Morning. I need you to design an FPV drone on ten-inch propellers that carries a cinema camera, for small film crews who want fast, close shots with their own camera. We build each one to order for one customer, about 60 a year, and every customer turns up with a different camera. So it has to take up to 4 kg on ordinary 1/4-20 screws, with a base up to 100 mm wide, set anywhere from level to 30 degrees up. The camera also wants 15 V at up to 50 W on board, and the footage mustn't buzz. The pilot's camera is the usual 19 mm micro size with M2 side screws, and should tilt from level to 35 degrees.

Power is 12S: two 6S packs in series, about 50 by 55 mm in section and 0.9 kg each, with QS8 plugs. I want thrust of at least twice the take-off weight, and a structure good for a 3 g pull-out. With the propellers turning it must stay within 800 mm wide and 600 mm long, because they fly through doorways. Nothing that spins may come closer than 30 mm to the ground. Bare, with no propellers, packs or camera, keep it under 3.5 kg. Dry weather only. One pull by hand has to cut all power.

We're a small drone workshop. Two limits: our sheet router can't take metal, or carbon fibre because we have no extraction for the dust, and one technician does all the assembly and soldering. Aim for parts and labour under 3,000 euros each, with no tooling that takes years to pay back.

## Design

**Eight rotors inside a doorway**

I start with the take-off weight. The bare craft is estimated at 2.6 kg, but a cautious sum with solid sheet throughout comes nearer 2.95 kg, so I design for 3 kg. Packs add 1.8 kg, the camera 4 kg and propellers about 0.2 kg: 9 kg, or 88 N.

A good ten-inch rotor gives about 38 N. Four give 152 N. Even after taking off the 0.64 kg of the four motors and controllers saved, that is 1.85 times the weight, which fails the brief. Eight rotors on eight arms would lift it, but with the tips touching the ring is already about 870 mm wide. So I stack them in four coaxial pairs. Allowing a fifth for the lower rotor working in the upper one's wash, 8 × 38 × 0.8 is 243 N, or 2.7 times the weight.

The rotor axes stand 444 mm apart across and 290 mm fore and aft. With 254 mm propellers that sweeps 698 by 544 mm. Front and rear tips pass each other by 36 mm, and 190 mm stays open between left and right for camera and packs.

Each motor is a bought 500 KV outrunner, which gives 0.019 N m per ampere. Hover needs 13.8 N per rotor, so about 0.29 N m against 0.45 rated. Full thrust needs 0.8 N m, which is 42 A, and the 80 A controllers are set to that limit. The propeller sits straight on the 5 mm shaft, in two bearings, without gearing.

**An arm that is also a leg**

The lower motor hangs under its arm, with its shaft reaching 53 mm below the mount. Flat arms at body height would need separate long legs and would lift the whole body. Instead each arm is a 12 mm plate on edge, shaped like a gull's wing: it leaves the low body, climbs to 108 mm, runs out to the motors and drops a leg at the elbow. The lower shaft ends 38 mm above the floor. The leg's face is 140 mm from the motor axis, so a ten-inch tip clears it by 13 mm. An eleven-inch tip would all but touch, and I accept ten as the limit.

For material I would like carbon laminate, but we can't cut it, and having every sheet part cut outside works against the price. Phenolic laminate suits our router. It has about a seventh of carbon's stiffness, roughly 8 GPa against 55. Winning that back by depth takes 1.9 times the depth. The arms, motor plates and braces would grow from about 0.6 to 1.15 kg and put the craft at its 3.5 kg limit. I keep the sections moderate and accept the flex. As a beam 24 mm deep and 150 mm long, an arm bends FL³/3EI = 0.8 mm under 76 N, a pair's thrust without the loss to wash, and the elbow adds about as much again. Strength is easier: at the drilled corners of the tip 7 mm of height is left, and 76 N × 18.5 mm over 98 mm³ gives 14 MPa, even if the motor plates help nothing. Doubled for the drilled notch, that is still under a third of the sheet's 100 MPa or so.

Sideways the arm is only a quarter as stiff. A 6 mm side brace therefore joins the two motor pods on each side, and a curved brace joins the elbows and carries a video antenna. One arm shape serves all four corners, at the cost of two idle holes in three of them.

At the tip, two 4 mm plates locate on tabs and are drawn together by four M3 bolts at 0.3 N m, about 500 N each. Nothing else lies between them there, so the tip's height needs no tight tolerance. Spacers on those bolts would have made it need one.

The arm's root stands between two 3 mm body plates, 25 mm apart. That bay takes both circuit boards with 1 mm over the top nuts. Tabs locate the root, a screw into a cross dowel holds it during assembly, and an M3 through bolt clamps both plates. At full thrust the root pries on the plates: 76 N × 181 mm over about 33 mm is some 420 N at its inner end. Sixteen standoffs tie the plates, eight of them beside the roots.

**A camera on gel**

A short damped deck under the camera alone would rock in pitch. Mine is a long fork: it carries the camera in front and reaches back on both sides of the packs, which sit stacked on the top plate. Six gel bushes spread over 220 mm carry it. At 3 g the camera, cradle and deck weigh about 125 N. With the camera's weight over the middle of its plate, a front bush takes an estimated 27 N, or 0.12 MPa over 226 mm². With the weight at the front end of the slots it is some 36 N. A 3 kg grade, or 29 N, would tie a heavy camera to the middle, and the brief sets no such limit. So all six bushes are of a 5 kg grade, or 49 N each; firmer gel may pass more buzz, which the footage test must show. A turned sleeve sets the squeeze in each, and a cap over it keeps the deck captive if gel tears.

The camera plate turns on two low lugs at the rear and is clamped to two cheeks in front, through arc slots of 35 degrees. A tilt motor would add mass for an angle that is set once per shot. An M4 screw at 1.5 N m pulls about 1.9 kN; with friction of 0.15 it holds 280 N, against about 50 N at a front corner when the camera sits at the front of its slots. With the packs off and the front screws out, the plate swings upright and a straight driver reaches the camera's screws. Four milled aluminium blocks carry the threads, since laminate won't hold them.

**Nearly 300 A through the tail**

At full thrust 8 × 1,340 W at 85% efficiency and 44.4 V is about 285 A. QS8 plugs carry 150 A steadily and 300 A for 10 s, so the flight controller must throttle back above 290 A at once, since sagging packs draw more, and to 150 A after 10 s. A bent copper link joins the inlets in series. The plus lead runs through an anti-spark loop key on the rear left arm, and pulling it cuts everything. I leave the motor rail unfused, because a blown fuse drops the craft.

The 6 AWG mains end in lugs on two brass posts on a heavy copper power board. A printed guard keeps the plus lead off the edges of plate and arm. Fourteen-gauge feeds run down the arms, clear of bolt ends. The camera has its own regulator for 15 V and 5 A, or 75 W, with a 4 A fuse on the packs' side.

**Making and building sixty**

All the laminate is routed and drilled, with drilled corners where square tabs must seat. Holders are sintered in PA12: at 60 a year no mould pays back, and powder needs no supports under their cross bores. The few milled and turned metal parts must come from outside. Nylon doesn't stretch to grip, so several holders are glued.

The technician fits standoffs and arms to the bottom plate, then pods, side braces and controllers. Posts and leads are soldered to the power board on the bench, and the feeds' far ends on the arms, before the top plate closes the bay. Elbow braces, damped deck and camera cradle follow. For service, the flight controller (47 by 39 mm) lifts through a 58 by 43 mm hatch once the deck is off. A new arm means taking off the top plate and unsoldering its feeds. That is the price of a root held on both sides.

**Against the brief**

- Thrust twice the weight: met on paper at 2.7, for up to 10 s. After that the 150 A limit leaves about 1.8, and the motors' rated torque about 1.5 for steady running. The brief names no duration, so the buyer has yet to say whether 10 s is enough.
- Swept size: met, 698 by 544 mm against 800 by 600.
- Spinning parts 30 mm off the ground: met, 38 mm.
- Bare mass under 3.5 kg: met by estimate, 2.6 to 2.95 kg; weigh the first.
- Camera tilt: met, 0 to 35 degrees where 30 is asked. Pilot's camera: met, 0 to 40 for 35.
- Camera mount: met, two slots for 1/4-20 screws, and 112 mm between the plate screws' heads for a 100 mm base.
- Camera power: met by the regulator's rating, 75 W at 15 V for a 50 W load.
- 12S packs: met, with QS8 inlets and two 450 mm straps, of which packs and buckle take 370 mm at most.
- One pull cuts power: not met while the propellers turn, since the pull is only safe with them stopped. The key's loop stands level with the upper propeller, some 34 mm from its tips, so the motors are disarmed by radio first. In an emergency nobody can count on that: one pack's plug at the tail has to get a short pull strap that a hand can grip from behind the propellers' sweep, and since the packs are in series, that pull cuts everything too. How the strap holds on the plug is still to be worked out, within the 56 mm that the 600 mm limit leaves behind the sweep, and whether the plug lets go before the craft slides must be tried with the propellers off.
- 4 kg at 3 g: met on paper by the bushes, 36 N against 49 with the weight at the front of the slots; the rest is to be tested. The arm roots come first, since I haven't settled how the thin plates bend there; that must be worked out before release, and the plates thickened if they fail. The camera plate comes next: a camera with a very small foot puts 3.5 N m across the 40 mm or so of sheet that the slots leave, near 58 MPa. The slots' ends raise that towards the sheet's strength, so the plate has to grow from 3 to 4 mm, which brings the 58 down to 33.
- Footage free of buzz: to be tested, with the arms' flex. If they shake, the same outlines go to an outside cutter in carbon, and the price suffers. I wouldn't release the craft for paid work before that test.
- Dry weather: met; the motors are open and unsealed.
- 3,000 euros: not costed; quotes and a timed first build have to settle it before release. Routed sheet, one arm shape, printed holders and bought drives serve it.

Other weak spots: the four arms' signal leads can be swapped, so motor order is checked with propellers off. The USB extension needs its flat plug, because a thick one would land on the plus screw; a printed cap, 0.8 mm thick and held by a little silicone, covers that live screw, so that a wrong plug can't short the packs there. The lug's bare barrel stands as high and still needs a shrink sleeve, which the model lacks. Hover draws about 60 A, so 6 Ah packs last six minutes at most.

The model that follows has no pull strap at the tail. No craft goes to a customer until the strap is fitted and tried.

design.py (build123d, millimetres) builds the pieces and their assembly, and ends with product, the parts list, where each made piece names the folder of its shop programs. Its other words: bodies: what moves as one, the first standing still; joins: how the copies of a body hold; joints: a tree, each at 0 in the pose drawn; holds_by: the pair that keeps a setting, or hand, or load; stops: copies that meet at the end of a range; cables: drawn only; order: each copy with the way it comes from, and how far; show: about six seconds of the product at work; in_place: wound, tied or threaded where it sits; carries: the load of its use; yearly: how many are made in a year; spec: the ratings, loads, sizes and flows of such a product; drives: what moves each axis; tools: tool points with their payload; balances: it walks, flies, swims or balances. Part 1 of 3:

FILE: design.py
"""Coaxial X8 cinema lifter for 10 inch propellers and 12S, as delivered: no propellers, packs or payload."""
from math import asin, cos, degrees, hypot, radians, sin, tan

from build123d import *

# The nose points to -y and the craft's left to +x.
# On an arm, a runs outward from the motor axis and b toward the side brace.

# Rotor layout: for 10 inch propellers at most, whose lower tips pass the legs by 13
TRACK, WHEELBASE = 444, 290
SWEEP = 30  # the arms' angle from the cross axis
POD_Z = 100  # middle between the two motors of a pair
CORNERS = {"front left": (1, -1), "rear left": (1, 1), "rear right": (-1, 1), "front right": (-1, -1)}

# Holes and fits
M2_CLEAR, M3_CLEAR, M4_CLEAR, M4_SLOT = 2.2, 3.2, 4.2, 4.5
PRESS_NUT_D, PRESS_SPACER_D, KNURL = 4.2, 5.4, 0.03  # holes for broaching nuts and spacers, and what their shanks take from them a side
TAB_PLAY, SHEET_PLAY, PRINT_PLAY = 0.2, 0.3, 0.4  # along a tab, across the sheet's thickness, and in printed bores
M2_PRINTED, M3_PRINTED = 2 + PRINT_PLAY, 3 + PRINT_PLAY
EDGE, LEAD_IN = 0.3, 0.5
TAB_SHORT, TAB_R = 0.3, 0.8  # a tab ends this far inside its plate; its rounded corners lead it in
RELIEF_D, ARM_RELIEF_D = 2, 3  # drilled corners that let a square tab seat

# Body
BOTTOM_Z, PLATE_T, BAY = 19, 3, 25
BAY_Z = BOTTOM_Z + PLATE_T
TOP_Z = BAY_Z + BAY
ROOF_Z = TOP_Z + PLATE_T
HOLDER_H = BAY - PRINT_PLAY  # printed holders stay short of the standoffs
TAIL_Y, TAIL_HALF = 224, 37
NOSE_POST, WHIP_POST, TAIL_POST = (19, -118), (32, 157), (32, 217)
POSTS = [NOSE_POST, (40, -88), WHIP_POST, TAIL_POST]
POST_D, POST_A, POST_B = 6, -186, 18  # standoffs beside the arm roots
FRONT_POST_A = -206  # this one makes way for the middle damper
REAR_POST_B = 21  # and this one for the main lead
STRAP_YS, STRAP_X, STRAP_W, STRAP_T, BUCKLE_WIRE = (122, 197), 31, 20, 1.5, 1.5
STRAP_L, STRAP_FOLD = 450, 20  # two 6S packs of 50 x 55 take 325 to 350 and the buckle 20, which leaves 80 or more of hook and loop
PAD_W, PAD_FROM, PAD_TO, PAD_T, PAD_R = 54, 16, 222, 2, 3

# Arm
ARM_T, ARM_TOP = 12, 108
ELBOW_A, NECK_A, ROOT_A = -160, -167, -215
ROOT_TAB, ROOT_SCREW_A, ROOT_BOLT_A = (-211, -203), -197, -189
TIP_TAB, TIP_RELIEF, TIP_R = (12.5, 18.5), 2, 2  # a tab on each side of the motor's axis; between them the motor screws' heads lie free
LEG_A, TOE, TOE_TOP, SOLE = -140, (-142, -133), 15, 3
KEY_BOLTS = [(-151, 90), (-151, 78)]
FOOT_A, FOOT_W = (-144, -127), 16.4

# Motor pod and side brace. Four bolts beside the arm's tip draw the two plates onto it at 0.3 N m, 500 N each;
# nothing else lies between the plates there, so the tip takes all of it, whatever its height.
POD_GAP, POD_T = 10, 4
POD_LOW, POD_HIGH = POD_Z - POD_GAP / 2, POD_Z + POD_GAP / 2
POD_BOLTS, POD_RIM = (47, 19), 4.5
POD_HALF = POD_BOLTS[0] / 2 + POD_RIM
EAR = (-2, 29)
BRACE_T, BRACE_W, BRACE_EYE = 6, 8, 11.5
BRACE_X = TRACK / 2 + EAR[0] * cos(radians(SWEEP)) + EAR[1] * sin(radians(SWEEP))
BRACE_Y = WHEELBASE / 2 + EAR[0] * sin(radians(SWEEP)) - EAR[1] * cos(radians(SWEEP))

# Elbow brace: an arc that meets both arms square
BOW_A, BOW_Z, BOW_T, BOW_W, BOW_END, BOW_FLARE = -147, 101, BRACE_T, 7, 14, 22
BOW_R = (WHEELBASE / 2 + BOW_A * sin(radians(SWEEP)) - ARM_T / 2 * cos(radians(SWEEP))) / sin(radians(SWEEP))
BOW_X = TRACK / 2 + (BOW_A - BOW_R) * cos(radians(SWEEP)) + ARM_T / 2 * sin(radians(SWEEP))
DOWEL_D, DOWEL_IN, DOWEL_BORE = 5, 9, 15
GPS_ANGLE = 16.5
SADDLE_SEAT = 6  # bolt head above the brace

# Motor, 3220 outrunner: the 19 x 19 mount (four M3 on a 19 mm circle), 5 mm propeller shaft with M5
BELL_D, SEAT_Z, SHAFT_D, SHAFT_TOP, MOTOR_CIRCLE = 40, 35.5, 5, 53, 19
BASE_T, RING_Z, FINS = 4, 4.5, 18
STATOR_D, STACK_Z, STACK_H, TEETH, TOOTH_W, POLES, TUBE_D = 32.5, 7, 20, 12, 2.8, 14, 14
MAGNET_R, MAGNET_GAP, BEARING_D, BEARING_W, BEARING_ZS = (16.5, 18), 2, 11, 5, (2, 22)
NUT_Z = 46.5

# Speed controllers
ESC_A, ESC_Z, ESC_L, ESC_W, ESC_T, ESC_WRAP = -104, 95, 64, 30, 12, 52
ESC_BOARD_Z, ESC_PAD_X, PHASE_PITCH, FEED_PITCH = 5, 29, 9, 13
TIE_W, TIE_T = 3.6, 1.1

# Damped deck. At 3 g the camera and cradle weigh 125 N, of which each front bush takes 27 N, or 0.12 MPa.
DECK_Z, DECK_T, DECK_HALF = 55, 4, 71.5
DECK_TOP = DECK_Z + DECK_T
DAMPERS = [(34, -140), (67, -34), (54, 80)]
GEL_D, GEL_NECK, GEL_TOP, SLEEVE_D, CAP_D, CAP_T, CAP_EDGE = 18, 10, 3.5, 6, 19, 1.5, 0.5
SLEEVE_L = DECK_TOP + GEL_TOP - ROOF_Z

# Camera cradle; p runs forward from the pivot. To fit a camera, the two front screws come out and the cradle swings upright
# on the rear two, so that a straight driver reaches its underside.
PIVOT_Y, PIVOT_Z, TILT, TILT_MAX, CLAMP_R = -1, 66, 14, 35, 111
CHEEK_X, CHEEK_T, CHEEK_R = 64, 4, 118
CHEEK_TABS, CHEEK_NUT = [(-114, -105), (-87, -79)], -96  # from the pivot
LUG_TAB, LUG_NUT, LUG_HALF = (-5, 5), 13, 21
NUT_SLOT_Z, NUT_SLOT = 3, (8.4, 2.7)
WASHER_T = 0.8
BLOCK_W, BLOCK_ENDS, BLOCK_UP, BLOCK_DOWN, BLOCK_HOLES, BLOCK_R = 10, (-5, 23), 5, 4, (7, 18), 1
BLOCK_TAIL, BLOCK_TAPER = 8, (4.5, 9)  # the narrower tail passes the square nuts
BLOCK_X = CHEEK_X - BLOCK_W / 2  # as clamped: cheeks and blocks float 0.2 on their screws, which are tightened after the tilt screws
TABLE_T, TABLE_HALF = 3, 63
TABLE_BIG, TABLE_SMALL = [(37, 26.5), (35.5, 57.5), (37, 88)], [(18, 40), (18, 74)]
TABLE_SLOTS, TABLE_SLOT = (37, 75), (32, 6.6)  # for the camera's 1/4-20 screws

# Pilot's camera: 19 mm micro size with M2 side screws
EYE_Y, EYE_Z, EYE_TILT, EYE_MAX, EYE_W, EYE_LOCK = -141, 39, 30, 40, 19, 6
FORK_T, FORK_WALL, EYE_WASHER_T, EYE_THREAD = 4, 2, 0.3, 5
FORK_SCREW, FORK_EAR, INSERT = (19, -141), (9, 5), (4, 4)

# Antennas, plugs and boxes
AERIAL_AT, AERIAL_LEAN, AERIAL_D, AERIAL_BELOW, AERIAL_ABOVE, AERIAL_CAP = (14, 9), 16, 3.6, 18, 63.5, (19, 11)
SMA_ATS, SMA_TURNS, SMA_L, SMA_BOOT, COAX_D = [(99, -24, 74), (-112, -44, 87)], (-45, 11), 18, (5.5, 22), 2.5  # as they hang on their leads
GPS_W, GPS_Z, GPS_T, PATCH = 31, 10, 5, (25, 4)
GPS_PLUG_Y, GPS_PLUG = -3, (6, 7, 4)
WHIP_AT, WHIP_RISE, WHIP_L, FERRULE = (-60, 157, 28.5), 47.5, 138, (5, 16)
DIPOLE_Y, DIPOLE_L, HUB = 209, 156, (18, 14, 6)
PLUG_W, PLUG_T, PLUG_PITCH, PLUG_PIN = 26, 13, 13, 8  # QS8 housing and contacts
INLET_X, INLET_Y, INLET_Z, INLET_L, TAIL_T = 14, 206, 38, 30, 12
LINK_D, LINK_LEG, CUP_DEPTH = 5, 10, 8
LINK_R = INLET_X - PLUG_PITCH / 2
KEY_A, KEY_Z, KEY_SOCKET_L, KEY_L, KEY_WALL, KEY_EAR, KEY_GRIP, KEY_LOOP_D = -170, 72, 28, 28, 2, 5, 0.02, 6
KEY_B = ARM_T / 2 + KEY_WALL + PLUG_T / 2
VIDEO_Y, VIDEO, VIDEO_BOLTS = -88, (33, 33, 14), 25.5
REGULATOR_Y, REGULATOR = 110, (24, 40, 9)
RECEIVER_Y, RECEIVER = 176, (18, 24, 5)
OUTLET_AT, OUTLET = (-20, 7), (10, 14, 5)  # its mouth faces aft at the deck's rear edge
USB_AT, USB, USB_BOLTS = (53, -13), (12, 14, 8), 9  # its mouth faces out at the bottom plate's left edge
USB_PLUG_T = 4  # the extension's flat plug lies between the cap on the plus terminal's screw and the top plate, and touches neither

# Main leads, 6 AWG in silicone
MAIN_D, MAIN_BEND = 8, 24
GUARD_B, GUARD_BEND, GUARD_CLIMB, GUARD_WALL = 12, (-198, 53), 14, 1.5  # the bend's centre is given as (a, z)
ROOF_EDGE_A = -181.5
CLIP_AT, CLIP_POST, CLIP_W, CLIP_T, CLIP_REACH = (17, 95), 10, 10, 1.2, 12
RING_HOLE, RING_B, RING_T, RING_L, RING_TUBE, RING_INNER, RING_BARREL = 6.4, 12, 2, 30, 7.5, 5.5, 11  # ring terminal 16 mm2, M6
SPRING_OD, SPRING_S, SPRING_B = 11.8, 1.6, 2.5  # spring washer DIN 127 B, M6
LUG_HEAD, TERMINAL_CAP_T = (10.5, 3.3), 0.8  # the lug screw's head, and the cap that insulates the plus one

# Board stack: M3 on a 30.5 mm square
STACK_Y, STACK_BOLTS, BOARD_T, POWER_T = -11, 30.5, 1.6, 2.4
SPACERS, GROMMET_LIP, GROMMET_D = (4, 10), 1, 4
POWER_Z = BAY_Z + SPACERS[0]
POWER_TOP = POWER_Z + POWER_T
CONTROL_Z = POWER_TOP + SPACERS[1] + GROMMET_LIP
POWER_SIZE, POWER_CORNER, CONTROL_SIZE, BOARD_R, HATCH = (92, 70), 25, (47, 39), 3, (58, 43)
BUS_POSTS = [(38, 0, 45), (0, 27, 115)]  # plus and minus: x, y and the way that the lug points
BUS_D, BUS_H, BUS_PIN, BUS_HOLE, BUS_PROUD, BUS_THREAD, BUS_PITCH = 12, 4, 9, 9.2, 0.8, 6, 1
FEEDS, FEED_HOLE = {1: [(37, 12.5), (30.5, 19)], -1: [(24, 25.5), (15, 29.5)]}, 2.2  # plus and minus of an upper and of a lower motor
AUX_ATS, FUSED_AT, WIRE_PITCH = [(-5.5, -31), (5, -31)], (-34, 0), 3
SOCKETS = {**{corner: (20 * sx, 8.5 * sy) for corner, (sx, sy) in CORNERS.items()},
           "supply": (-20, 0), "usb": (20.7, 0), "video": (5, -16), "gps": (-4.5, -16), "radio": (0.5, 16)}

ON = (Align.CENTER, Align.CENTER, Align.MIN)
UNDER = (Align.CENTER, Align.CENTER, Align.MAX)
FLIP = Rot(180, 0, 0)


# ---------------------------------------------------------------- sketch helpers
def outline(*corners):
    """A polygon from (x, y) or (x, y, corner radius)."""
    with BuildSketch() as shape:
        Polygon(*[c[:2] for c in corners], align=None)
        for x, y, radius in (c for c in corners if len(c) == 3):
            fillet(shape.vertices().sort_by_distance((x, y, 0))[0], radius)
    face = shape.sketch.face()
    return Sketch([face if face.normal_at().Z > 0 else -face])


def both_sides(points):
    """Points of the left half, followed by their twins on the right."""
    return [*points, *[(-p[0], *p[1:]) for p in reversed(points)]]


def polar(radius, angle):
    return radius * cos(radians(angle)), radius * sin(radians(angle))


def tab_slot(length, thickness):
    with BuildSketch() as slot:
        Rectangle(length + TAB_PLAY, thickness + SHEET_PLAY)
        with GridLocations(length + TAB_PLAY, thickness + SHEET_PLAY, 2, 2):
            Circle(RELIEF_D / 2)
    return slot.sketch


def slot_mouth():
    """The lead-in of a root slot, under z = 0."""
    with BuildPart() as mouth:
        for z, more in ((0, 2 * LEAD_IN), (-LEAD_IN, 0)):
            with BuildSketch(Plane.XY.offset(z)):
                Rectangle(ROOT_TAB[1] - ROOT_TAB[0] + TAB_PLAY + more, ARM_T + SHEET_PLAY + more)
        loft(ruled=True)
    return mouth.part


def nut_slot():
    """A T-slot that rises from an edge on y = 0, for an M3 screw and a square nut."""
    with BuildSketch() as slot:
        with Locations((0, 2)):
            SlotOverall(14, M3_CLEAR, rotation=90)
        with Locations((0, NUT_SLOT_Z + NUT_SLOT[1] / 2)):
            SlotOverall(*NUT_SLOT)
    return slot.sketch


def arc_slot(radius, start, sweep, width, screw):
    """A slot in which a screw swings through exactly that angle."""
    short = degrees((width - screw) / 2 / radius)
    with BuildSketch() as slot:
        SlotArc(Edge.make_circle(radius, start_angle=start + short, end_angle=start + sweep - short), width)
    return slot.sketch


def plug_section(more=0):
    """The keyed section of a main plug's housing."""
    w, t = PLUG_W / 2 + more, PLUG_T / 2 + more
    return outline((-w, -t), (w - 3, -t), (w, 3 - t), (w, t - 3), (w - 3, t), (-w, t))


# ---------------------------------------------------------------- places
def arm_frame(corner):
    sx, sy = CORNERS[corner]
    return Location((sx * TRACK / 2, sy * WHEELBASE / 2, 0), (0, 0, sy * (SWEEP if sx > 0 else 180 - SWEEP)))


def hand(corner):
    return -CORNERS[corner][0] * CORNERS[corner][1]


def on_arm(corner, a, b, z):
    return arm_frame(corner) * Pos(a, hand(corner) * b, z)


def arm_xy(corner, a, b):
    return tuple(on_arm(corner, a, b, 0).position)[:2]


def arm_face(corner, side, a, z):
    """A place on the arm's face, with its z pointing off it; side 1 faces the side brace."""
    return on_arm(corner, a, side * ARM_T / 2, z) * Rot(-90 * side * hand(corner), 0, 0)


def pod_plate(corner, up):
    """A motor plate's place: it is turned over where the side brace lies on its other side."""
    return on_arm(corner, 0, 0, POD_Z + up * (POD_GAP + POD_T) / 2) * Rot(90 - 90 * hand(corner), 0, 0) * Pos(0, 0, -POD_T / 2)


def square(pitch):
    return [(sx * pitch / 2, sy * pitch / 2) for sx in (1, -1) for sy in (1, -1)]


BRACE_POSTS = {"front": (FRONT_POST_A, POST_B), "rear": (POST_A, REAR_POST_B)}
ROOT_POSTS = [arm_xy(c, *post) for c in CORNERS for post in (BRACE_POSTS[c.split()[0]], (POST_A, -POST_B))]
ALL_POSTS = both_sides(POSTS) + ROOT_POSTS
ROOT_SLOTS = [on_arm(c, sum(ROOT_TAB) / 2, 0, 0) for c in CORNERS]
ROOT_BOLTS = [arm_xy(c, ROOT_BOLT_A, 0) for c in CORNERS]
ROOT_SCREWS = [arm_xy(c, ROOT_SCREW_A, 0) for c in CORNERS]
MOTOR_HOLES = [polar(MOTOR_CIRCLE / 2, angle) for angle in (45, 135, 225, 315)]
CLIP_BOLTS = both_sides([(CLIP_AT[0] + CLIP_REACH, CLIP_AT[1])])
USB_SCREWS = [(USB_AT[0], USB_AT[1] + k * USB_BOLTS / 2) for k in (1, -1)]
POD_HOLES = [(sa * POD_BOLTS[0] / 2, sb * POD_BOLTS[1] / 2) for sa in (1, -1) for sb in (1, -1)]
DECK_NUTS = both_sides([(CHEEK_X + CHEEK_T / 2, PIVOT_Y + y) for y in (CHEEK_NUT, -LUG_NUT, LUG_NUT)])
TABLE_BOLTS = both_sides([(BLOCK_X, -p) for h in BLOCK_HOLES for p in (h, CLAMP_R - h)])


# ---------------------------------------------------------------- routed laminate pieces
def dowel_bore():
    """A screw's hole from an edge at z = 0 down past a cross dowel, with the drill's point."""
    with BuildPart() as bore:
        Cylinder(M3_CLEAR / 2, DOWEL_BORE, align=UNDER)
        with Locations((0, 0, -DOWEL_BORE)):
            Cone(0, M3_CLEAR / 2, 0.3 * M3_CLEAR, align=UNDER)
    return bore.part


def make_arm():
    """Lies flat: x is a, y the height above the floor."""
    root_low, root_high, belly = BOTTOM_Z + TAB_SHORT, ROOF_Z - TAB_SHORT, POD_LOW - POD_T
    shoulder, seat, (near, far) = -POD_HALF - TIP_R, POD_GAP / 2, TIP_TAB
    tab = [(near, seat - TIP_RELIEF, TIP_R), (near, seat + POD_T - TAB_SHORT, TAB_R), (far, seat + POD_T - TAB_SHORT, TAB_R), (far, seat)]
    tip = [(POD_HALF, seat, TAB_R), *reversed(tab), *[(-a, *rest) for a, *rest in tab], (shoulder, seat, TIP_R)]
    with BuildPart() as arm:
        with BuildSketch():
            add(outline(
                *[(a, POD_Z + up, *r) for a, up, *r in tip],
                (shoulder, ARM_TOP), (ELBOW_A, ARM_TOP, 2), (NECK_A, TOP_Z, 4),
                (ROOT_TAB[1], TOP_Z), (ROOT_TAB[1], root_high, TAB_R), (ROOT_TAB[0], root_high, TAB_R), (ROOT_TAB[0], TOP_Z),
                (ROOT_A, TOP_Z, 1), (ROOT_A, BAY_Z, 1),
                (ROOT_TAB[0], BAY_Z), (ROOT_TAB[0], root_low, TAB_R), (ROOT_TAB[1], root_low, TAB_R), (ROOT_TAB[1], BAY_Z),
                (-150, BAY_Z, 8), (TOE[0], TOE_TOP + 2, 3), (TOE[0], SOLE, 1), (TOE[1], SOLE, 1), (TOE[1], TOE_TOP + 2, 4),
                (LEG_A, 28, 12), (LEG_A, 70, 16), (-72, 86, 100), (-46, belly, 80), (shoulder, belly),
                *[(a, POD_Z - up, *r) for a, up, *r in reversed(tip)]))
            with Locations([(a, z) for a in (-far, far) for z in (POD_LOW, POD_HIGH)] + [(a, z) for a in ROOT_TAB for z in (BAY_Z, TOP_Z)]):
                Circle(ARM_RELIEF_D / 2, mode=Mode.SUBTRACT)
            with Locations((BOW_A, BOW_Z + BOW_T / 2), *KEY_BOLTS):
                Circle(M3_CLEAR / 2, mode=Mode.SUBTRACT)
            with Locations((ROOT_SCREW_A, BAY_Z + DOWEL_IN)):
                Circle(DOWEL_D / 2 + 0.05, mode=Mode.SUBTRACT)
        extrude(amount=ARM_T)
        with Locations((ROOT_BOLT_A, BAY_Z + BAY / 2, ARM_T / 2)):
            Cylinder(M3_CLEAR / 2, BAY, rotation=(90, 0, 0), mode=Mode.SUBTRACT)  # the bolt that clamps both plates on the root
        with Locations(Location((ROOT_SCREW_A, BAY_Z, ARM_T / 2), (90, 0, 0))):
            add(dowel_bore(), mode=Mode.SUBTRACT)  # the screw that fixes the arm to the bottom plate
    return arm.part


def motor_plate(bolt_d, ear_d):
    b = POD_BOLTS[1] / 2 + POD_RIM
    waist = both_sides([(POD_HALF / 2, 1.5 - b, 20), (POD_HALF, -b, 4)])
    with BuildPart() as plate:
        with BuildSketch():
            add(outline(*waist[2:], (0, -b - 0.5, 20), *waist[:2], (POD_HALF, b, 4), (EAR[0], EAR[1] + 6.5, 5), (-POD_HALF, b, 4)))
            with Locations(both_sides([(sum(TIP_TAB) / 2, 0)])):
                add(tab_slot(TIP_TAB[1] - TIP_TAB[0], ARM_T), mode=Mode.SUBTRACT)
            Circle(5, mode=Mode.SUBTRACT)  # clears the shaft's clip
            for holes, d in ((MOTOR_HOLES, M3_CLEAR), (POD_HOLES, bolt_d), ([EAR], ear_d)):
                with Locations(holes):
                    Circle(d / 2, mode=Mode.SUBTRACT)
        extrude(amount=POD_T)
    return plate.part


def make_motor_plate():
    return motor_plate(M3_CLEAR, M3_CLEAR)


def make_lower_motor_plate():
    """Carries the pod's press nuts and the side brace's spacer."""
    return motor_plate(PRESS_NUT_D, PRESS_SPACER_D)


def make_side_brace():
    half, eye, end = BRACE_W / 2, BRACE_EYE / 2, BRACE_Y + BRACE_EYE / 2
    side = [(eye, -end, 5.5), (half, -6, 5), (half + 1.5, 0, 8), (half, 6, 5), (eye, end, 5.5)]
    with BuildPart() as brace:
        with BuildSketch():
            add(outline(*both_sides(side)))
            with Locations((0, -BRACE_Y), (0, BRACE_Y)):
                Circle(M3_CLEAR / 2, mode=Mode.SUBTRACT)
        extrude(amount=BRACE_T)
    return brace.part


def bow_end(end):
    """The middle of an end face of the elbow brace; z points out of it."""
    return Rot(0, 0, end * SWEEP) * Pos(BOW_R, 0, BOW_T / 2) * Rot(-90 * end, 0, 0)


def make_elbow_brace():
    """Built about the centre of its arc."""
    flare = SWEEP - degrees(BOW_FLARE / BOW_R)
    with BuildPart() as brace:
        with BuildSketch():
            with BuildLine():
                for way in (1, -1):
                    waist, tip = BOW_R + way * BOW_W / 2, BOW_R + way * BOW_END / 2
                    CenterArc((0, 0), waist, -flare, 2 * flare)
                    for end in (1, -1):
                        TangentArc(polar(waist, end * flare), polar(tip, end * SWEEP), tangent=polar(1, end * (flare + 90)))
                for end in (1, -1):
                    Line(polar(BOW_R - BOW_END / 2, end * SWEEP), polar(BOW_R + BOW_END / 2, end * SWEEP))
            make_face()
            with Locations(polar(BOW_R, 0), polar(BOW_R, GPS_ANGLE)):
                Circle(M3_CLEAR / 2, mode=Mode.SUBTRACT)
            with Locations([tuple((bow_end(end) * Pos(0, 0, -DOWEL_IN)).position)[:2] for end in (1, -1)]):
                Circle(DOWEL_D / 2 + 0.05, mode=Mode.SUBTRACT)
        extrude(amount=BOW_T, dir=(0, 0, 1))
        with Locations(bow_end(1), bow_end(-1)):
            add(dowel_bore(), mode=Mode.SUBTRACT)
    return brace.part


def make_bottom_plate():
    side = [(23, -128, 6), (30, -102, 20), (45, -92, 5), (45, -74, 3), (55, -73.5, 4), (73, -42, 5), (58, -20, 10), (58, 18, 10),
            (77, 32, 4), (54, 74, 4), (TAIL_HALF, 80, 15), (TAIL_HALF, TAIL_Y, 6)]
    with BuildPart() as plate:
        with BuildSketch():
            add(outline(*both_sides(side)))
            with Locations(ROOT_SLOTS):
                add(tab_slot(ROOT_TAB[1] - ROOT_TAB[0], ARM_T), mode=Mode.SUBTRACT)
            for y, length in ((-53, 22), (58, 44), (146, 22)):  # vents
                with Locations((-12, y), (12, y)):
                    RectangleRounded(16, length, 4, mode=Mode.SUBTRACT)
            with Locations(ALL_POSTS + ROOT_BOLTS + ROOT_SCREWS + [(x, STACK_Y + y) for x, y in square(STACK_BOLTS)]):
                Circle(M3_CLEAR / 2, mode=Mode.SUBTRACT)
            with Locations([(x, VIDEO_Y + y) for x, y in square(VIDEO_BOLTS)] + USB_SCREWS):
                Circle(M2_CLEAR / 2, mode=Mode.SUBTRACT)
            with Locations(CLIP_BOLTS):
                Circle(M4_CLEAR / 2, mode=Mode.SUBTRACT)
        extrude(amount=PLATE_T)
        with Locations([slot * Pos(0, 0, PLATE_T) for slot in ROOT_SLOTS]):
            add(slot_mouth(), mode=Mode.SUBTRACT)
    return plate.part


def make_top_plate():
    """Lies with its underside up."""
    notch = EYE_W / 2 + 1.5
    side = [(notch, -128.5, 2), (notch, -148, 2), (43, -148, 8), (43, -106, 20), (60, -80, 10), (76, -52, 10), (76, -24, 8), (70, -14, 10),
            (70, 20, 10), (77.5, 32, 4), (58.5, 65, 3), (63.5, 72, 4), (63.5, 89.5, 9), (46, 91, 10), (TAIL_HALF, 110, 15), (TAIL_HALF, TAIL_Y, 6)]
    with BuildPart() as plate:
        with BuildSketch():
            add(outline(*both_sides(side)))
            with Locations(ROOT_SLOTS):
                add(tab_slot(ROOT_TAB[1] - ROOT_TAB[0], ARM_T), mode=Mode.SUBTRACT)
            with Locations((0, STACK_Y)):
                RectangleRounded(*HATCH, 4, mode=Mode.SUBTRACT)  # the flight controller lifts out through it
            with Locations([(sx * STRAP_X, y) for sx in (1, -1) for y in STRAP_YS]):
                SlotOverall(STRAP_W + 4, 3, rotation=90, mode=Mode.SUBTRACT)
            with Locations(ALL_POSTS + ROOT_BOLTS + both_sides([FORK_SCREW])):
                Circle(M3_CLEAR / 2, mode=Mode.SUBTRACT)
            with Locations(both_sides(DAMPERS)):
                Circle(PRESS_NUT_D / 2, mode=Mode.SUBTRACT)
        extrude(amount=PLATE_T)
        with Locations([slot * Pos(0, 0, PLATE_T) for slot in ROOT_SLOTS]):
            add(slot_mouth(), mode=Mode.SUBTRACT)
    return plate.part


def make_damped_deck():
    (fx, fy), (mx, my), (rx, ry), ear = *DAMPERS, CAP_D / 2
    side = [(fx - ear, -128, 2), (fx - ear, fy - ear, 9), (fx + ear, fy - ear, 9), (fx + ear, -130, 4), (DECK_HALF, -121, 4), (DECK_HALF, -76, 4),
            (62, -68, 6), (62, -50, 6), (mx + ear, my - 8, 8), (mx + ear, my + 7, 6), (DECK_HALF, -23, 3), (DECK_HALF, 22, 6),
            (rx + ear, 34, 15), (rx + ear, ry + ear, 9), (rx - ear, ry + ear, 9), (rx - ear, 14, 12)]
    with BuildPart() as deck:
        with BuildSketch():
            add(outline(*both_sides(side)))
            with Locations(both_sides([(26.5, -102)])):
                RectangleRounded(46, 30, 2, mode=Mode.SUBTRACT)
            with Locations(both_sides([(26.5, -60)])):
                RectangleRounded(46, 34, 2, mode=Mode.SUBTRACT)
            with Locations((0, -16)):
                RectangleRounded(40, 34, 2, mode=Mode.SUBTRACT)
            for start, end in (*CHEEK_TABS, LUG_TAB):
                with Locations(both_sides([(CHEEK_X + CHEEK_T / 2, PIVOT_Y + (start + end) / 2)])):
                    add(tab_slot(end - start, CHEEK_T), rotation=90, mode=Mode.SUBTRACT)
            with Locations(both_sides(DAMPERS)):
                Circle(GEL_NECK / 2, mode=Mode.SUBTRACT)
            with Locations(DECK_NUTS):
                Circle(M3_CLEAR / 2, mode=Mode.SUBTRACT)
        extrude(amount=DECK_T)
    return deck.part


def make_cheek():
    """Lies flat, about the cradle's pivot: x points aft, y up."""
    foot, tab = DECK_TOP - PIVOT_Z, DECK_T - TAB_SHORT
    with BuildPart() as cheek:
        with BuildSketch() as side:
            Circle(CHEEK_R)
            add(outline((-CHEEK_R - 1, foot), (-76, foot), (-81.5, 30), (-85, 85), (-CHEEK_R - 1, 85)), mode=Mode.INTERSECT)
            fillet(side.vertices().sort_by(Axis.Y)[-1], 3)
            for start, end in CHEEK_TABS:
                add(outline((start, foot), (start, foot - tab, TAB_R), (end, foot - tab, TAB_R), (end, foot)))
                with Locations((start, foot), (end, foot)):
                    Circle(RELIEF_D / 2, mode=Mode.SUBTRACT)
            with Locations((CHEEK_NUT, foot)):
                add(nut_slot(), mode=Mode.SUBTRACT)
            add(arc_slot(CLAMP_R, 180 - TILT_MAX, TILT_MAX, M4_SLOT, 4), mode=Mode.SUBTRACT)
        extrude(amount=CHEEK_T)
    return cheek.part


def make_pivot_lug():
    """Lies flat, about the cradle's pivot."""
    foot, tab = DECK_TOP - PIVOT_Z, DECK_T - TAB_SHORT
    with BuildPart() as lug:
        with BuildSketch():
            add(outline(*both_sides([(LUG_TAB[1], foot - tab, TAB_R), (LUG_TAB[1], foot), (LUG_HALF, foot), (LUG_HALF - 1.5, 4, 4), (4, 7.5, 15)])))
            with Locations([(x, foot) for x in LUG_TAB]):
                Circle(RELIEF_D / 2, mode=Mode.SUBTRACT)
            with Locations((-LUG_NUT, foot), (LUG_NUT, foot)):
                add(nut_slot(), mode=Mode.SUBTRACT)
            Circle(M4_CLEAR / 2, mode=Mode.SUBTRACT)
        extrude(amount=CHEEK_T)
    return lug.part


def make_camera_plate():
    """The pivot's axis lies under y = 0."""
    side = [(40, -CLAMP_R, 30), (TABLE_HALF, -CLAMP_R, 3), (TABLE_HALF, -86, 15), (54, -57, 50), (TABLE_HALF, -26, 15), (TABLE_HALF, 1, 3)]
    with BuildPart() as plate:
        with BuildSketch():
            add(outline((0, 13 - CLAMP_R, 90), *both_sides(side)))
            with Locations(both_sides([(x, -p) for x, p in TABLE_BIG])):
                Circle(9, mode=Mode.SUBTRACT)
            with Locations(both_sides([(x, -p) for x, p in TABLE_SMALL])):
                Circle(6, mode=Mode.SUBTRACT)
            with Locations([(0, -p) for p in TABLE_SLOTS]):
                SlotOverall(*TABLE_SLOT, rotation=90, mode=Mode.SUBTRACT)
            with Locations(TABLE_BOLTS):
                Circle(M3_CLEAR / 2, mode=Mode.SUBTRACT)
        extrude(amount=TABLE_T)
    return plate.part


# ---------------------------------------------------------------- milled, turned and cut pieces
def block_outline():
    (near, far), head, tail = BLOCK_ENDS, BLOCK_W / 2, BLOCK_TAIL / 2
    return outline(*both_sides([(head, near, BLOCK_R), (head, BLOCK_TAPER[0], BLOCK_R), (tail, BLOCK_TAPER[1], 6), (tail, far, BLOCK_R)]))


def make_tilt_block():
    """The M4 cross thread lies on x and draws a side of the head onto the cheek or lug; two M3 threads take the camera plate."""
    with BuildPart() as block:
        with BuildSketch(Plane.XY.offset(-BLOCK_DOWN)):
            add(block_outline())
            with Locations([(0, y) for y in BLOCK_HOLES]):
                Circle(1.5, mode=Mode.SUBTRACT)
        extrude(amount=BLOCK_DOWN + BLOCK_UP)
        chamfer(block.faces().sort_by(Axis.Z)[0].outer_wire().edges(), LEAD_IN)
        Cylinder(2, BLOCK_W, rotation=(0, 90, 0), mode=Mode.SUBTRACT)
    return block.part


def make_damper_sleeve():
    with BuildPart() as sleeve:
        Cylinder(SLEEVE_D / 2, SLEEVE_L, align=ON)
        chamfer(sleeve.edges().filter_by(GeomType.CIRCLE), EDGE)
        Cylinder(M3_CLEAR / 2, SLEEVE_L, align=ON, mode=Mode.SUBTRACT)
    return sleeve.part


def make_damper_cap():
    with BuildPart() as cap:
        Cylinder(CAP_D / 2, CAP_T, align=ON)
        chamfer(cap.edges().sort_by(Axis.Z)[-1], CAP_EDGE)
        Cylinder(M3_CLEAR / 2, CAP_T, align=ON, mode=Mode.SUBTRACT)
    return cap.part


def make_bus_post():
    """Its pin is soldered through the power board, and a main lead's lug is screwed onto its head"""
    with BuildPart() as post:
        Cylinder(BUS_D / 2, BUS_H, align=ON)
        Cylinder(BUS_PIN / 2, POWER_T + BUS_PROUD, align=UNDER)
        rims = post.edges().filter_by(GeomType.CIRCLE).sort_by(Axis.Z)
        chamfer([rims[0], rims[-1]], EDGE)
        Cylinder(BUS_THREAD / 2, 4 * BUS_H, mode=Mode.SUBTRACT)
    return post.part


def make_series_link():
    """Joins the inner poles of the two pack inlets"""
    with BuildPart() as link:
        with BuildLine():
            Line((LINK_R, LINK_LEG), (LINK_R, 0))
            CenterArc((0, 0), LINK_R, 0, -180)
            Line((-LINK_R, 0), (-LINK_R, LINK_LEG))
        with BuildSketch(Plane((LINK_R, LINK_LEG, 0), z_dir=(0, 1, 0))):
            Circle(LINK_D / 2)
        sweep()
    return link.part


def make_grip_pad():
    with BuildPart() as pad:
        with BuildSketch():
            RectangleRounded(PAD_W, PAD_TO - PAD_FROM, PAD_R)
        extrude(amount=PAD_T)
    return pad.part


# ---------------------------------------------------------------- printed pieces
def make_foot():
    """x is a; the leg's toe is glued into the pocket."""
    with BuildPart() as foot:
        with BuildSketch(Plane.XZ):
            add(outline((FOOT_A[0], 0), (FOOT_A[1], 0), (FOOT_A[1], 8, 2), (TOE[1] + 2, TOE_TOP), (FOOT_A[0], TOE_TOP)))
        extrude(amount=FOOT_W / 2, both=True)
        chamfer(foot.edges().group_by(Axis.Z)[0], LEAD_IN)
        with Locations((sum(TOE) / 2, 0, SOLE)):
            Box(TOE[1] - TOE[0] + PRINT_PLAY, ARM_T + PRINT_PLAY, TOE_TOP, align=ON, mode=Mode.SUBTRACT)
        chamfer(foot.faces().sort_by(Axis.Z)[-1].inner_wires()[0].edges(), LEAD_IN)
    return foot.part


def post_bore():
    """The bore of a holder that slides over a standoff, with a lead-in below."""
    r = (POST_D + PRINT_PLAY) / 2
    with BuildPart() as bore:
        Cylinder(r, HOLDER_H, align=ON)
        Cone(r + LEAD_IN, r, LEAD_IN, align=ON)
    return bore.part


def saddle_cut(width):
    """The elbow brace's channel under z = 0 and the bolt hole down to it."""
    with BuildPart() as cut:
        with BuildSketch():
            with Locations((-BOW_R, 0)):
                Circle(BOW_R + width / 2)
                Circle(BOW_R - width / 2, mode=Mode.SUBTRACT)
            Rectangle(40, 40, mode=Mode.INTERSECT)
        extrude(amount=-BOW_T)
        Cylinder(M3_PRINTED / 2, SADDLE_SEAT, align=ON)
        with Locations((0, 0, SADDLE_SEAT)):
            Cylinder(3.2, 20, align=ON)
    return cut.part


AERIAL_PLACE = Pos(AERIAL_AT[0], 0, AERIAL_AT[1]) * Rot(0, AERIAL_LEAN, 0)


def make_antenna_holder():
    with BuildPart() as holder:
        with BuildSketch(Plane.XZ):
            add(outline((-6.5, -BOW_T), (14, -BOW_T, 2), (19.5, 11, 2), (10, 14, 3), (3, 8.5, 3), (-6.5, 7, 3)))
        extrude(amount=9, both=True)
        add(saddle_cut(BOW_W + PRINT_PLAY), mode=Mode.SUBTRACT)
        with Locations(AERIAL_PLACE):
            Cylinder((AERIAL_D + PRINT_PLAY) / 2, 50, mode=Mode.SUBTRACT)
            with Locations((5, 0, 0)):
                Box(10, COAX_D + 0.3, 50, mode=Mode.SUBTRACT)  # lets the lead in, since its plug won't pass the bore
            with Locations((0, 0, 3)):
                Cone(AERIAL_D / 2, AERIAL_D, AERIAL_D / 2, align=ON, mode=Mode.SUBTRACT)  # lead-in
    return holder.part


def make_gps_tray():
    half, rim = GPS_W / 2 + 2, GPS_Z + 4
    with BuildPart() as tray:
        with BuildSketch(Plane.XZ):
            add(outline(*both_sides([(7, -BOW_T), (7, -1), (half, 4), (half, rim)])))
        extrude(amount=half, both=True)
        with BuildSketch(Plane.XY.offset(-BOW_T)):
            RectangleRounded(2 * half, 2 * half, 4)
        extrude(amount=BOW_T + rim, mode=Mode.INTERSECT)
        with BuildSketch(Plane.XY.offset(GPS_Z)):
            RectangleRounded(GPS_W + PRINT_PLAY, GPS_W + PRINT_PLAY, 2)
        extrude(amount=rim, mode=Mode.SUBTRACT)
        chamfer(tray.faces().sort_by(Axis.Z)[-1].inner_wires()[0].edges(), LEAD_IN)
        with Locations((-half, GPS_PLUG_Y, GPS_Z)):
            Box(6, GPS_PLUG[1] + 1, rim, align=ON, mode=Mode.SUBTRACT)  # for the plug
        add(saddle_cut(BOW_W + 1.2 + PRINT_PLAY), mode=Mode.SUBTRACT)  # the brace begins to flare under the tray
    return tray.part


def make_camera_fork():
    """Slides over the nose standoffs, and two screws hold its ears to the top plate; z = 0 is the floor of the bay."""
    (px, py), inner, eye = NOSE_POST, EYE_W / 2, (EYE_Y, EYE_Z - BAY_Z)
    with BuildPart() as fork:
        with BuildSketch():
            with Locations((0, py)):
                Rectangle(2 * px, 4)
            with Locations(both_sides([NOSE_POST])):
                Circle(POST_D / 2 + FORK_WALL)
        extrude(amount=HOLDER_H)
        for x in (inner, -inner - FORK_T):
            with BuildSketch(Plane.YZ.offset(x)):
                add(outline((py, 0), (py, HOLDER_H), (EYE_Y - 8, HOLDER_H, 1), (EYE_Y - 8, 9, 5), (py - 11, 0)))
                with Locations(eye):
                    Circle(M2_PRINTED / 2, mode=Mode.SUBTRACT)
                    add(arc_slot(EYE_LOCK, -EYE_MAX, EYE_MAX, M2_PRINTED, 2), mode=Mode.SUBTRACT)
            extrude(amount=FORK_T)
        with BuildSketch(Plane.XY.offset(BAY)):
            with Locations(both_sides([((inner + FORK_SCREW[0] + FORK_EAR[0] / 2 + 1) / 2, FORK_SCREW[1])])):
                RectangleRounded(FORK_SCREW[0] + FORK_EAR[0] / 2 - inner - 1, FORK_EAR[0], 2)
            with Locations(both_sides([FORK_SCREW])):
                Circle(INSERT[0] / 2, mode=Mode.SUBTRACT)
        extrude(amount=-FORK_EAR[1])
        with Locations(both_sides([NOSE_POST])):
            add(post_bore(), mode=Mode.SUBTRACT)
        with Locations((0, py, 0)):
            Box(10, 4, 15, align=ON, mode=Mode.SUBTRACT)  # for the camera's lead
    return fork.part


def make_tail_holder():
    """Slides over the tail standoffs; it carries the pack inlets and traps the dipole."""
    with BuildPart() as holder:
        with BuildSketch(Plane.XZ):
            with Locations((0, HOLDER_H / 2)):
                Rectangle(2 * TAIL_HALF, HOLDER_H)
            with Locations((INLET_X, INLET_Z - BAY_Z), (-INLET_X, INLET_Z - BAY_Z)):
                add(plug_section(PRINT_PLAY / 2), mode=Mode.SUBTRACT)
            Rectangle(HUB[0] + PRINT_PLAY, 2 * HUB[2] + PRINT_PLAY, mode=Mode.SUBTRACT)
            with Locations(both_sides([(19, 4.5)])):
                RectangleRounded(14, 5, 2, mode=Mode.SUBTRACT)
        extrude(amount=TAIL_T / 2, both=True)
        chamfer([edge for wire in holder.faces().sort_by(Axis.Y)[0].inner_wires() for edge in wire.edges()], LEAD_IN)
        with Locations(both_sides([(TAIL_POST[0], 0)])):
            add(post_bore(), mode=Mode.SUBTRACT)
    return holder.part


WHIP_PLACE = Pos(WHIP_AT[0] + WHIP_POST[0], WHIP_AT[1] - WHIP_POST[1], WHIP_AT[2] - BAY_Z) * Rot(WHIP_RISE - 90, 0, 0)


def make_whip_holder():
    """Slides over a standoff and holds the whip clear of the straps"""
    reach = WHIP_AT[0] + WHIP_POST[0]
    with BuildPart() as holder:
        Cylinder(POST_D / 2 + FORK_WALL, HOLDER_H, align=ON)
        with BuildSketch():
            with Locations((reach / 2, 2)):
                Rectangle(-reach, 3)
            with Locations((reach, 5)):
                RectangleRounded(10, 10, 2)
        extrude(amount=21)
        add(post_bore(), mode=Mode.SUBTRACT)
        with Locations(WHIP_PLACE):
            Cylinder((FERRULE[0] + PRINT_PLAY) / 2, 60, mode=Mode.SUBTRACT)
    return holder.part


def make_key_holder():
    """Bolts to the arm's face, z = 0; y is up, from the socket's seat."""
    length, depth, top = PLUG_W + 2 * KEY_WALL, PLUG_T + 2 * KEY_WALL, KEY_BOLTS[0][1] + 6 - KEY_Z
    bolts = [(a - KEY_A, z - KEY_Z) for a, z in KEY_BOLTS]
    with BuildPart() as holder:
        with Locations((0, (top - 6) / 2, depth / 2)):
            Box(length, top + 6, depth)
        fillet(holder.edges().filter_by(Axis.Y).group_by(Axis.Z)[-1], 2)
        with BuildSketch():
            add(outline((0, 0), (bolts[0][0] + 5, 0, 4), (bolts[0][0] + 5, top), (0, top)))
            with Locations(bolts):
                Circle(M3_PRINTED / 2, mode=Mode.SUBTRACT)
        extrude(amount=KEY_EAR)
        with BuildSketch(Plane((0, 0, depth / 2), x_dir=(1, 0, 0), z_dir=(0, 1, 0))):
            add(plug_section(PRINT_PLAY / 2))
        extrude(amount=top, mode=Mode.SUBTRACT)
        chamfer(holder.faces().sort_by(Axis.Y)[-1].inner_wires()[0].edges(), LEAD_IN)
        with BuildSketch(Plane((0, 0, depth / 2), x_dir=(1, 0, 0), z_dir=(0, 1, 0))):
            SlotOverall(PLUG_PITCH + MAIN_D + 2, MAIN_D + 2)  # for the leads
        extrude(amount=-6, mode=Mode.SUBTRACT)
    return holder.part


def make_terminal_cap():
    """Insulates the plus terminal's screw: it rests on the head, whose seat is z = 0, and ends just above the washer"""
    bore = (LUG_HEAD[0] + PRINT_PLAY) / 2
    with BuildPart() as cap:
        with Locations((0, 0, EDGE)):
            Cylinder(bore + TERMINAL_CAP_T, LUG_HEAD[1] + TERMINAL_CAP_T - EDGE, align=ON)
        Cylinder(bore, LUG_HEAD[1], align=ON, mode=Mode.SUBTRACT)
    return cap.part


def make_lead_guard():
    """Slides over the standoff beside the key, and keeps the main lead off the edges of the top plate and the arm; x is a, y is -b"""
    face, bore, (a, z) = ARM_T / 2 + PRINT_PLAY / 2, MAIN_D + 2 * EDGE, GUARD_BEND
    lip, sleeve = ROOF_EDGE_A + PRINT_PLAY, POST_D / 2 + FORK_WALL
    back, front, high = POST_A - sleeve, lip + GUARD_WALL, BAY_Z + HOLDER_H
    with BuildPart() as guard:
        with BuildSketch(Plane.XZ.offset(face)):
            add(outline((back, BAY_Z), (front, BAY_Z), (front, ROOF_Z + 1), (lip + LEAD_IN, ROOF_Z + 1), (lip, ROOF_Z + 1 - LEAD_IN), (lip, high), (back, high)))
        extrude(amount=REAR_POST_B - face)
        with Locations((POST_A, -REAR_POST_B, BAY_Z)):
            Cylinder(sleeve, HOLDER_H, align=ON)
        with BuildSketch(Plane.XZ.offset(face)):
            add(outline((ROOT_A - 3, BAY_Z), (back, BAY_Z), (back, high - 6), (ROOT_A - 3, high - 6, 3)))
        extrude(amount=GUARD_B - bore / 2 - face)
        with BuildSketch(Plane.XZ.offset(GUARD_B)):
            with Locations((a, z)):
                Circle(MAIN_BEND + bore / 2)
                Circle(MAIN_BEND - bore / 2, mode=Mode.SUBTRACT)
        extrude(amount=bore / 2, both=True, mode=Mode.SUBTRACT)
        with Locations((POST_A, -REAR_POST_B, BAY_Z)):
            add(post_bore(), mode=Mode.SUBTRACT)
    return guard.part


# ---------------------------------------------------------------- circuit boards, bare
def power_outline():
    x, y = POWER_SIZE[0] / 2, POWER_SIZE[1] / 2
    return outline(*both_sides([(x - POWER_CORNER, -y, BOARD_R), (x, POWER_CORNER - y, BOARD_R), (x, y - POWER_CORNER, BOARD_R), (x - POWER_CORNER, y, BOARD_R)]))


def feed_pads(corner, up):
    """Plus and minus for one speed controller, on the power board."""
    return [(CORNERS[corner][0] * x, CORNERS[corner][1] * y) for x, y in FEEDS[up]]


def make_power_board():
    with BuildPart() as board:
        with BuildSketch():
            add(power_outline())
            with Locations(square(STACK_BOLTS)):
                Circle(M3_CLEAR / 2, mode=Mode.SUBTRACT)
            with Locations([post[:2] for post in BUS_POSTS]):
                Circle(BUS_HOLE / 2, mode=Mode.SUBTRACT)
            with Locations([pad for corner in CORNERS for up in FEEDS for pad in feed_pads(corner, up)]):
                Circle(FEED_HOLE / 2, mode=Mode.SUBTRACT)
        extrude(amount=POWER_T)
    return board.part


def make_flight_controller():
    with BuildPart() as board:
        with BuildSketch():
            RectangleRounded(*CONTROL_SIZE, BOARD_R)
            with Locations(square(STACK_BOLTS)):
                Circle(GROMMET_D / 2, mode=Mode.SUBTRACT)
        extrude(amount=BOARD_T)
    return board.part


# ---------------------------------------------------------------- the bought motor
def make_motor_base():
    with BuildPart() as base:
        with BuildSketch():
            Circle(8.5)
            for angle in (45, -45):
                SlotOverall(32, 7, rotation=angle)
            with Locations(MOTOR_HOLES):
                Circle(1.5, mode=Mode.SUBTRACT)
        extrude(amount=BASE_T)
        Cylinder(TUBE_D / 2, STACK_Z + STACK_H, align=ON)
        Cylinder(BEARING_D / 2 - 1, STACK_Z + STACK_H, align=ON, mode=Mode.SUBTRACT)
        Cylinder(BEARING_D / 2, BEARING_ZS[0] + BEARING_W, align=ON, mode=Mode.SUBTRACT)
        with Locations((0, 0, BEARING_ZS[1])):
            Cylinder(BEARING_D / 2, BEARING_W, align=ON, mode=Mode.SUBTRACT)
    return base.part


def make_motor_stator():
    with BuildPart() as stator:
        with BuildSketch(Plane.XY.offset(STACK_Z)):
            Circle(STATOR_D / 2)
            Circle(STATOR_D / 2 - 1, mode=Mode.SUBTRACT)
            with PolarLocations(STATOR_D / 2, TEETH, 180 / TEETH):
                Rectangle(4, 1.6, mode=Mode.SUBTRACT)  # slot mouths between the pole shoes
            with PolarLocations(12, TEETH):
                Rectangle(7.5, TOOTH_W)
            Circle(9)
            Circle(TUBE_D / 2, mode=Mode.SUBTRACT)
        extrude(amount=STACK_H)
    return stator.part


def make_motor_winding():
    """Twelve coils, joined by their links under the stack, outside the screws."""
    middle = STACK_Z + STACK_H / 2
    with BuildPart() as coil:
        with BuildSketch(Plane.YZ.offset(9.6)):
            with Locations((0, middle)):
                RectangleRounded(4.8, STACK_H + 4.6, 2.2)
                Rectangle(TOOTH_W, STACK_H, mode=Mode.SUBTRACT)
        extrude(amount=5.3)
    with BuildPart() as winding:
        with PolarLocations(0, TEETH):
            add(coil.part)
        with BuildSketch(Plane.XY.offset(BASE_T + 0.3)):
            Circle(13.9)
            Circle(12.5, mode=Mode.SUBTRACT)
        extrude(amount=1.2)
    return winding.part


def make_motor_bearing():
    """685ZZ: two rings, with the shields set back between them."""
    with BuildPart() as bearing:
        Cylinder(BEARING_D / 2, BEARING_W, align=ON)
        Cylinder(SHAFT_D / 2, BEARING_W, align=ON, mode=Mode.SUBTRACT)
        with BuildSketch(Plane.XY, Plane.XY.offset(BEARING_W)):
            Circle(4.7)
            Circle(3.4, mode=Mode.SUBTRACT)
        extrude(amount=0.3, both=True, mode=Mode.SUBTRACT)
    return bearing.part


def make_motor_bell():
    rim, top = BELL_D / 2, STACK_Z + STACK_H
    with BuildPart() as bell:
        with BuildSketch(Plane.XZ):
            Polygon((SHAFT_D / 2, top), (3.4, top), (5.5, top + 3.2), (16, top + 3.2), (16.8, top), (rim, top), (rim, SEAT_Z - 2.5),
                    (13, SEAT_Z - 0.5), (10.5, SEAT_Z - 0.5), (10.5, SEAT_Z), (SHAFT_D / 2, SEAT_Z), align=None)
        revolve(axis=Axis.Z)
        with BuildSketch(Plane.XY.offset(top + 1.5)):
            with PolarLocations(0, FINS):
                add(outline((12.2, -1.1, 0.8), (rim + 1, -2.9), (rim + 1, 2.9), (12.2, 1.1, 0.8)))  # vents between the fins
        extrude(amount=10, mode=Mode.SUBTRACT)
    return bell.part


def make_motor_flux_ring():
    with BuildPart() as ring:
        with BuildSketch(Plane.XY.offset(RING_Z)):
            Circle(BELL_D / 2)
            Circle(MAGNET_R[1], mode=Mode.SUBTRACT)
        extrude(amount=STACK_Z + STACK_H - RING_Z)
    return ring.part


def make_motor_magnets():
    """Fourteen arc magnets on their retaining ring."""
    with BuildPart() as magnets:
        with BuildSketch(Plane.XY.offset(STACK_Z - 1)):
            Circle(MAGNET_R[1])
            Circle(MAGNET_R[0], mode=Mode.SUBTRACT)
        extrude(amount=STACK_H + 1)
        with Locations((0, 0, STACK_Z)):
            with PolarLocations(sum(MAGNET_R) / 2, POLES):
                Box(4, MAGNET_GAP, STACK_H, align=ON, mode=Mode.SUBTRACT)
    return magnets.part


def make_motor_shaft():
    with BuildPart() as shaft:
        with Locations((0, 0, 0.3)):
            Cylinder(SHAFT_D / 2, SHAFT_TOP - 0.3, align=ON)
        chamfer(shaft.edges().filter_by(GeomType.CIRCLE), 0.4)
        with BuildSketch(Plane.XY.offset(BEARING_ZS[0])):
            Circle(SHAFT_D)
            Circle(2, mode=Mode.SUBTRACT)
        extrude(amount=-0.75, mode=Mode.SUBTRACT)
        with Locations((0, 0, SHAFT_TOP)):
            Cylinder(1, 8, align=UNDER, mode=Mode.SUBTRACT)
    return shaft.part


def make_motor_clip():
    with BuildPart() as clip:
        with BuildSketch(Plane.XY.offset(BEARING_ZS[0])):
            Circle(4)
            Circle(2, mode=Mode.SUBTRACT)
            with Locations((3, 0)):
                Rectangle(4, 3.2, mode=Mode.SUBTRACT)
        extrude(amount=-0.7)
    return clip.part


# ---------------------------------------------------------------- other bought units
ESC_TOP = ESC_BOARD_Z + BOARD_T
PHASE_PADS = [(ESC_PAD_X, k * PHASE_PITCH) for k in (-1, 0, 1)]
FEED_PADS = [(-ESC_PAD_X, k * FEED_PITCH / 2) for k in (-1, 1)]


def make_esc_board():
    """z = 0 lies on the arm. Six transistors a side, a heat spreader below and the processor above."""
    with BuildPart() as board:
        with BuildSketch(Plane.XY.offset(ESC_BOARD_Z)):
            RectangleRounded(ESC_L, ESC_W - 1.2, 1.5)
        extrude(amount=BOARD_T)
        with Locations((8, 0, ESC_BOARD_Z + BOARD_T / 2)):
            with GridLocations(12, 8.4, 2, 3):
                Box(10, 7, BOARD_T + 4)
        with Locations((0, 0, 0.6)):
            Box(ESC_WRAP - 2, ESC_W - 1.6, ESC_BOARD_Z - 2.6, align=ON)
        with Locations((-12, 0, ESC_TOP)):
            Box(7, 7, 1, align=ON)
    return board.part

def make_esc_terminals():
    """The solder joints at both ends, on the copper that links them."""
    with BuildPart() as terminals:
        with BuildSketch(Plane.XY.offset(ESC_TOP)):
            with Locations(PHASE_PADS + FEED_PADS):
                RectangleRounded(5.5, 6, 1.5)
        extrude(amount=1.6)
        with BuildSketch(Plane.XY.offset(ESC_TOP)):
            Rectangle(2 * ESC_PAD_X + 0.4, ESC_W - 1.6)
            Rectangle(2 * ESC_PAD_X - 0.4, ESC_W - 2.4, mode=Mode.SUBTRACT)
        extrude(amount=0.2)
    return terminals.part


def make_esc_sleeve():
    with BuildPart() as sleeve:
        with BuildSketch(Plane.YZ):
            with Locations((0, ESC_T / 2)):
                RectangleRounded(ESC_W, ESC_T, 1.2)
                RectangleRounded(ESC_W - 1.2, ESC_T - 1.2, 0.2, mode=Mode.SUBTRACT)
        extrude(amount=ESC_WRAP / 2, both=True)
        with Locations((0, 0, ESC_T)):  # the wrap sinks in between the transistors
            with Locations((-10, 0), (7, 0), (18, 0)):
                Box(1.2, ESC_W - 4, 0.3, align=UNDER, mode=Mode.SUBTRACT)
            with GridLocations(1, 8.4, 1, 2):
                Box(ESC_WRAP - 4, 1.2, 0.3, align=UNDER, mode=Mode.SUBTRACT)
    return sleeve.part


def make_esc_capacitor():
    with BuildPart() as can:
        with Locations((-ESC_WRAP / 2 + 5, 0, ESC_T + 4.5)):
            Cylinder(4.5, 22, rotation=(90, 0, 0))
        fillet(can.edges().filter_by(GeomType.CIRCLE), 0.8)
    return can.part


def make_cable_tie():
    """Drawn closed round an arm and its two controllers; z runs along the arm."""
    def loop(more):
        out, half = ARM_T / 2 + ESC_T + more, ESC_W / 2 + more
        return outline(*both_sides([(ARM_T / 2 + more / 8, -half - 1.2), (out, -half, 0.3 + more), (out, half, 0.3 + more)]))
    with BuildPart() as tie:
        with BuildSketch():
            add(loop(TIE_T))
            add(loop(0), mode=Mode.SUBTRACT)
        extrude(amount=TIE_W / 2, both=True)
        with Locations((ARM_T / 2 + ESC_T + 2.6, 3 - ESC_W / 2, 0)):
            Box(4.6, 6.4, 6.2)
    return tie.part


STRAP_PATHS = [
    [(STRAP_X, 8, 4), (62, 15, 10), (71, 28, 6), (36, 50, 60), (-24, 76, 20), (-49, 54, 22), (-47, 24, 20), (-STRAP_X, 6, 4)],
    [(STRAP_X, 12, 20), (16, 62, 40), (-14, 81, 30), (-52, 78, 18), (-67, 48, 22), (-STRAP_X, 4, 3)],
]


def make_strap(path):
    """A slack loop through two slots, with what is left of its length folded back from the buckle; y = 0 is the top plate's upper face."""
    low, buckle = -PLATE_T - STRAP_T / 2, PAD_T + 0.5 + BUCKLE_WIRE
    middle = outline((-STRAP_X, low, 1), (STRAP_X, low, 1), *path)
    line = middle.wire()
    start, way = line.param_at_point((STRAP_X, buckle)), 1 if (line % line.param_at_point((STRAP_X, buckle))).Y > 0 else -1
    places = [(start + way * (STRAP_L - STRAP_FOLD - line.length) / line.length * k / 40) % 1 for k in range(41)]
    outward = [(line @ t, (line % t).cross(Vector(0, 0, way))) for t in places]
    with BuildPart() as strap:
        with BuildSketch():
            add(offset(middle, 1.5 * STRAP_T, mode=Mode.PRIVATE))
            add(outline(*[tuple(p + out * 2 * STRAP_T)[:2] for p, out in outward], *[tuple(p)[:2] for p, _ in reversed(outward)]), mode=Mode.INTERSECT)
            add(offset(middle, STRAP_T / 2, mode=Mode.PRIVATE))
            add(offset(middle, -STRAP_T / 2, mode=Mode.PRIVATE), mode=Mode.SUBTRACT)
        extrude(amount=STRAP_W / 2, both=True)
    return strap.part


def make_front_strap():
    return make_strap(STRAP_PATHS[0])


def make_rear_strap():
    return make_strap(STRAP_PATHS[1])


def make_buckle():
    with BuildPart() as buckle:
        with BuildSketch():
            RectangleRounded(STRAP_T + 2 * BUCKLE_WIRE, STRAP_W + 2 * BUCKLE_WIRE, BUCKLE_WIRE)
            Rectangle(STRAP_T, STRAP_W, mode=Mode.SUBTRACT)
        extrude(amount=BUCKLE_WIRE)
    return buckle.part


def make_pilot_camera():
    """About its pivot; it looks along -y."""
    with BuildPart() as camera:
        with Locations((0, 1, 0)):
            Box(EYE_W, 18, EYE_W)
        fillet(camera.edges().filter_by(Axis.Y), 1.5)
        with Locations([Location((sx * EYE_W / 2, y, 0), (0, 90 * sx, 0)) for sx in (1, -1) for y in (0, EYE_LOCK)]):
            Cylinder(1, EYE_THREAD, align=UNDER, mode=Mode.SUBTRACT)
    return camera.part


def make_pilot_lens():
    with BuildPart() as lens:
        with BuildSketch():
            Polygon((0, -8), (7, -8), (7, -14), (9.3, -16), (10.2, -19), (10.2, -22.5), (9.5, -23.2), (7.5, -23.2), (6, -21.8), (4, -21.8), (2.5, -22.5), (0, -22.8), align=None)
        revolve(axis=Axis.Y)
    return lens.part


def make_antenna_stalk():
    with BuildPart() as stalk:
        with Locations((0, 0, -AERIAL_BELOW)):
            Cylinder(AERIAL_D / 2, AERIAL_BELOW + AERIAL_ABOVE - AERIAL_CAP[1], align=ON)
    return stalk.part


def make_antenna_cap():
    with BuildPart() as cap:
        with Locations((0, 0, AERIAL_ABOVE)):
            Cylinder(AERIAL_CAP[0] / 2, AERIAL_CAP[1], align=UNDER)
            chamfer(cap.edges().sort_by(Axis.Z)[0], 3)
            fillet(cap.edges().sort_by(Axis.Z)[-1], 1)
            Cylinder(AERIAL_CAP[0] / 2 - 2.5, 0.6, align=UNDER, mode=Mode.SUBTRACT)
    return cap.part


def make_sma_coupling():
    with BuildPart() as coupling:
        Cylinder(3.1, SMA_L)
        with BuildSketch(Plane.XY.offset(-7), Plane.XY.offset(2)):
            RegularPolygon(4, 6, major_radius=False)
        extrude(amount=5)
    return coupling.part


def make_sma_boot():
    """The shrunk sleeve over the plug's crimp."""
    with BuildPart() as boot:
        with Locations((0, 0, -SMA_L / 2)):
            Cylinder(SMA_BOOT[0] / 2, SMA_BOOT[1], align=UNDER)
        chamfer(boot.edges().sort_by(Axis.Z)[0], 1)
    return boot.part


def make_gps_plug():
    with BuildPart() as plug:
        with Locations((-(GPS_W + GPS_PLUG[0]) / 2, GPS_PLUG_Y, GPS_Z + GPS_T / 2)):
            Box(*GPS_PLUG)
    return plug.part


def make_gps_board():
    with BuildPart() as board:
        with BuildSketch(Plane.XY.offset(GPS_Z)):
            RectangleRounded(GPS_W, GPS_W, 2)
        extrude(amount=GPS_T)
    return board.part


def make_gps_patch():
    with BuildPart() as patch:
        with BuildSketch(Plane.XY.offset(GPS_Z + GPS_T)):
            RectangleRounded(PATCH[0], PATCH[0], 3)
        extrude(amount=PATCH[1])
        with Locations((0, 2, GPS_Z + GPS_T + PATCH[1])):
            Cylinder(1.5, 0.6, align=ON)  # feed pin
    return patch.part


def make_dipole():
    with BuildPart() as dipole:
        with Locations((0, HUB[1] / 2 - 4, 0)):
            Box(*HUB)
        Cylinder(0.8, DIPOLE_L, rotation=(0, 90, 0))
        with Locations(both_sides([(DIPOLE_L / 2 - 7, 0)])):
            Cylinder(1.3, 14, rotation=(0, 90, 0))
    return dipole.part
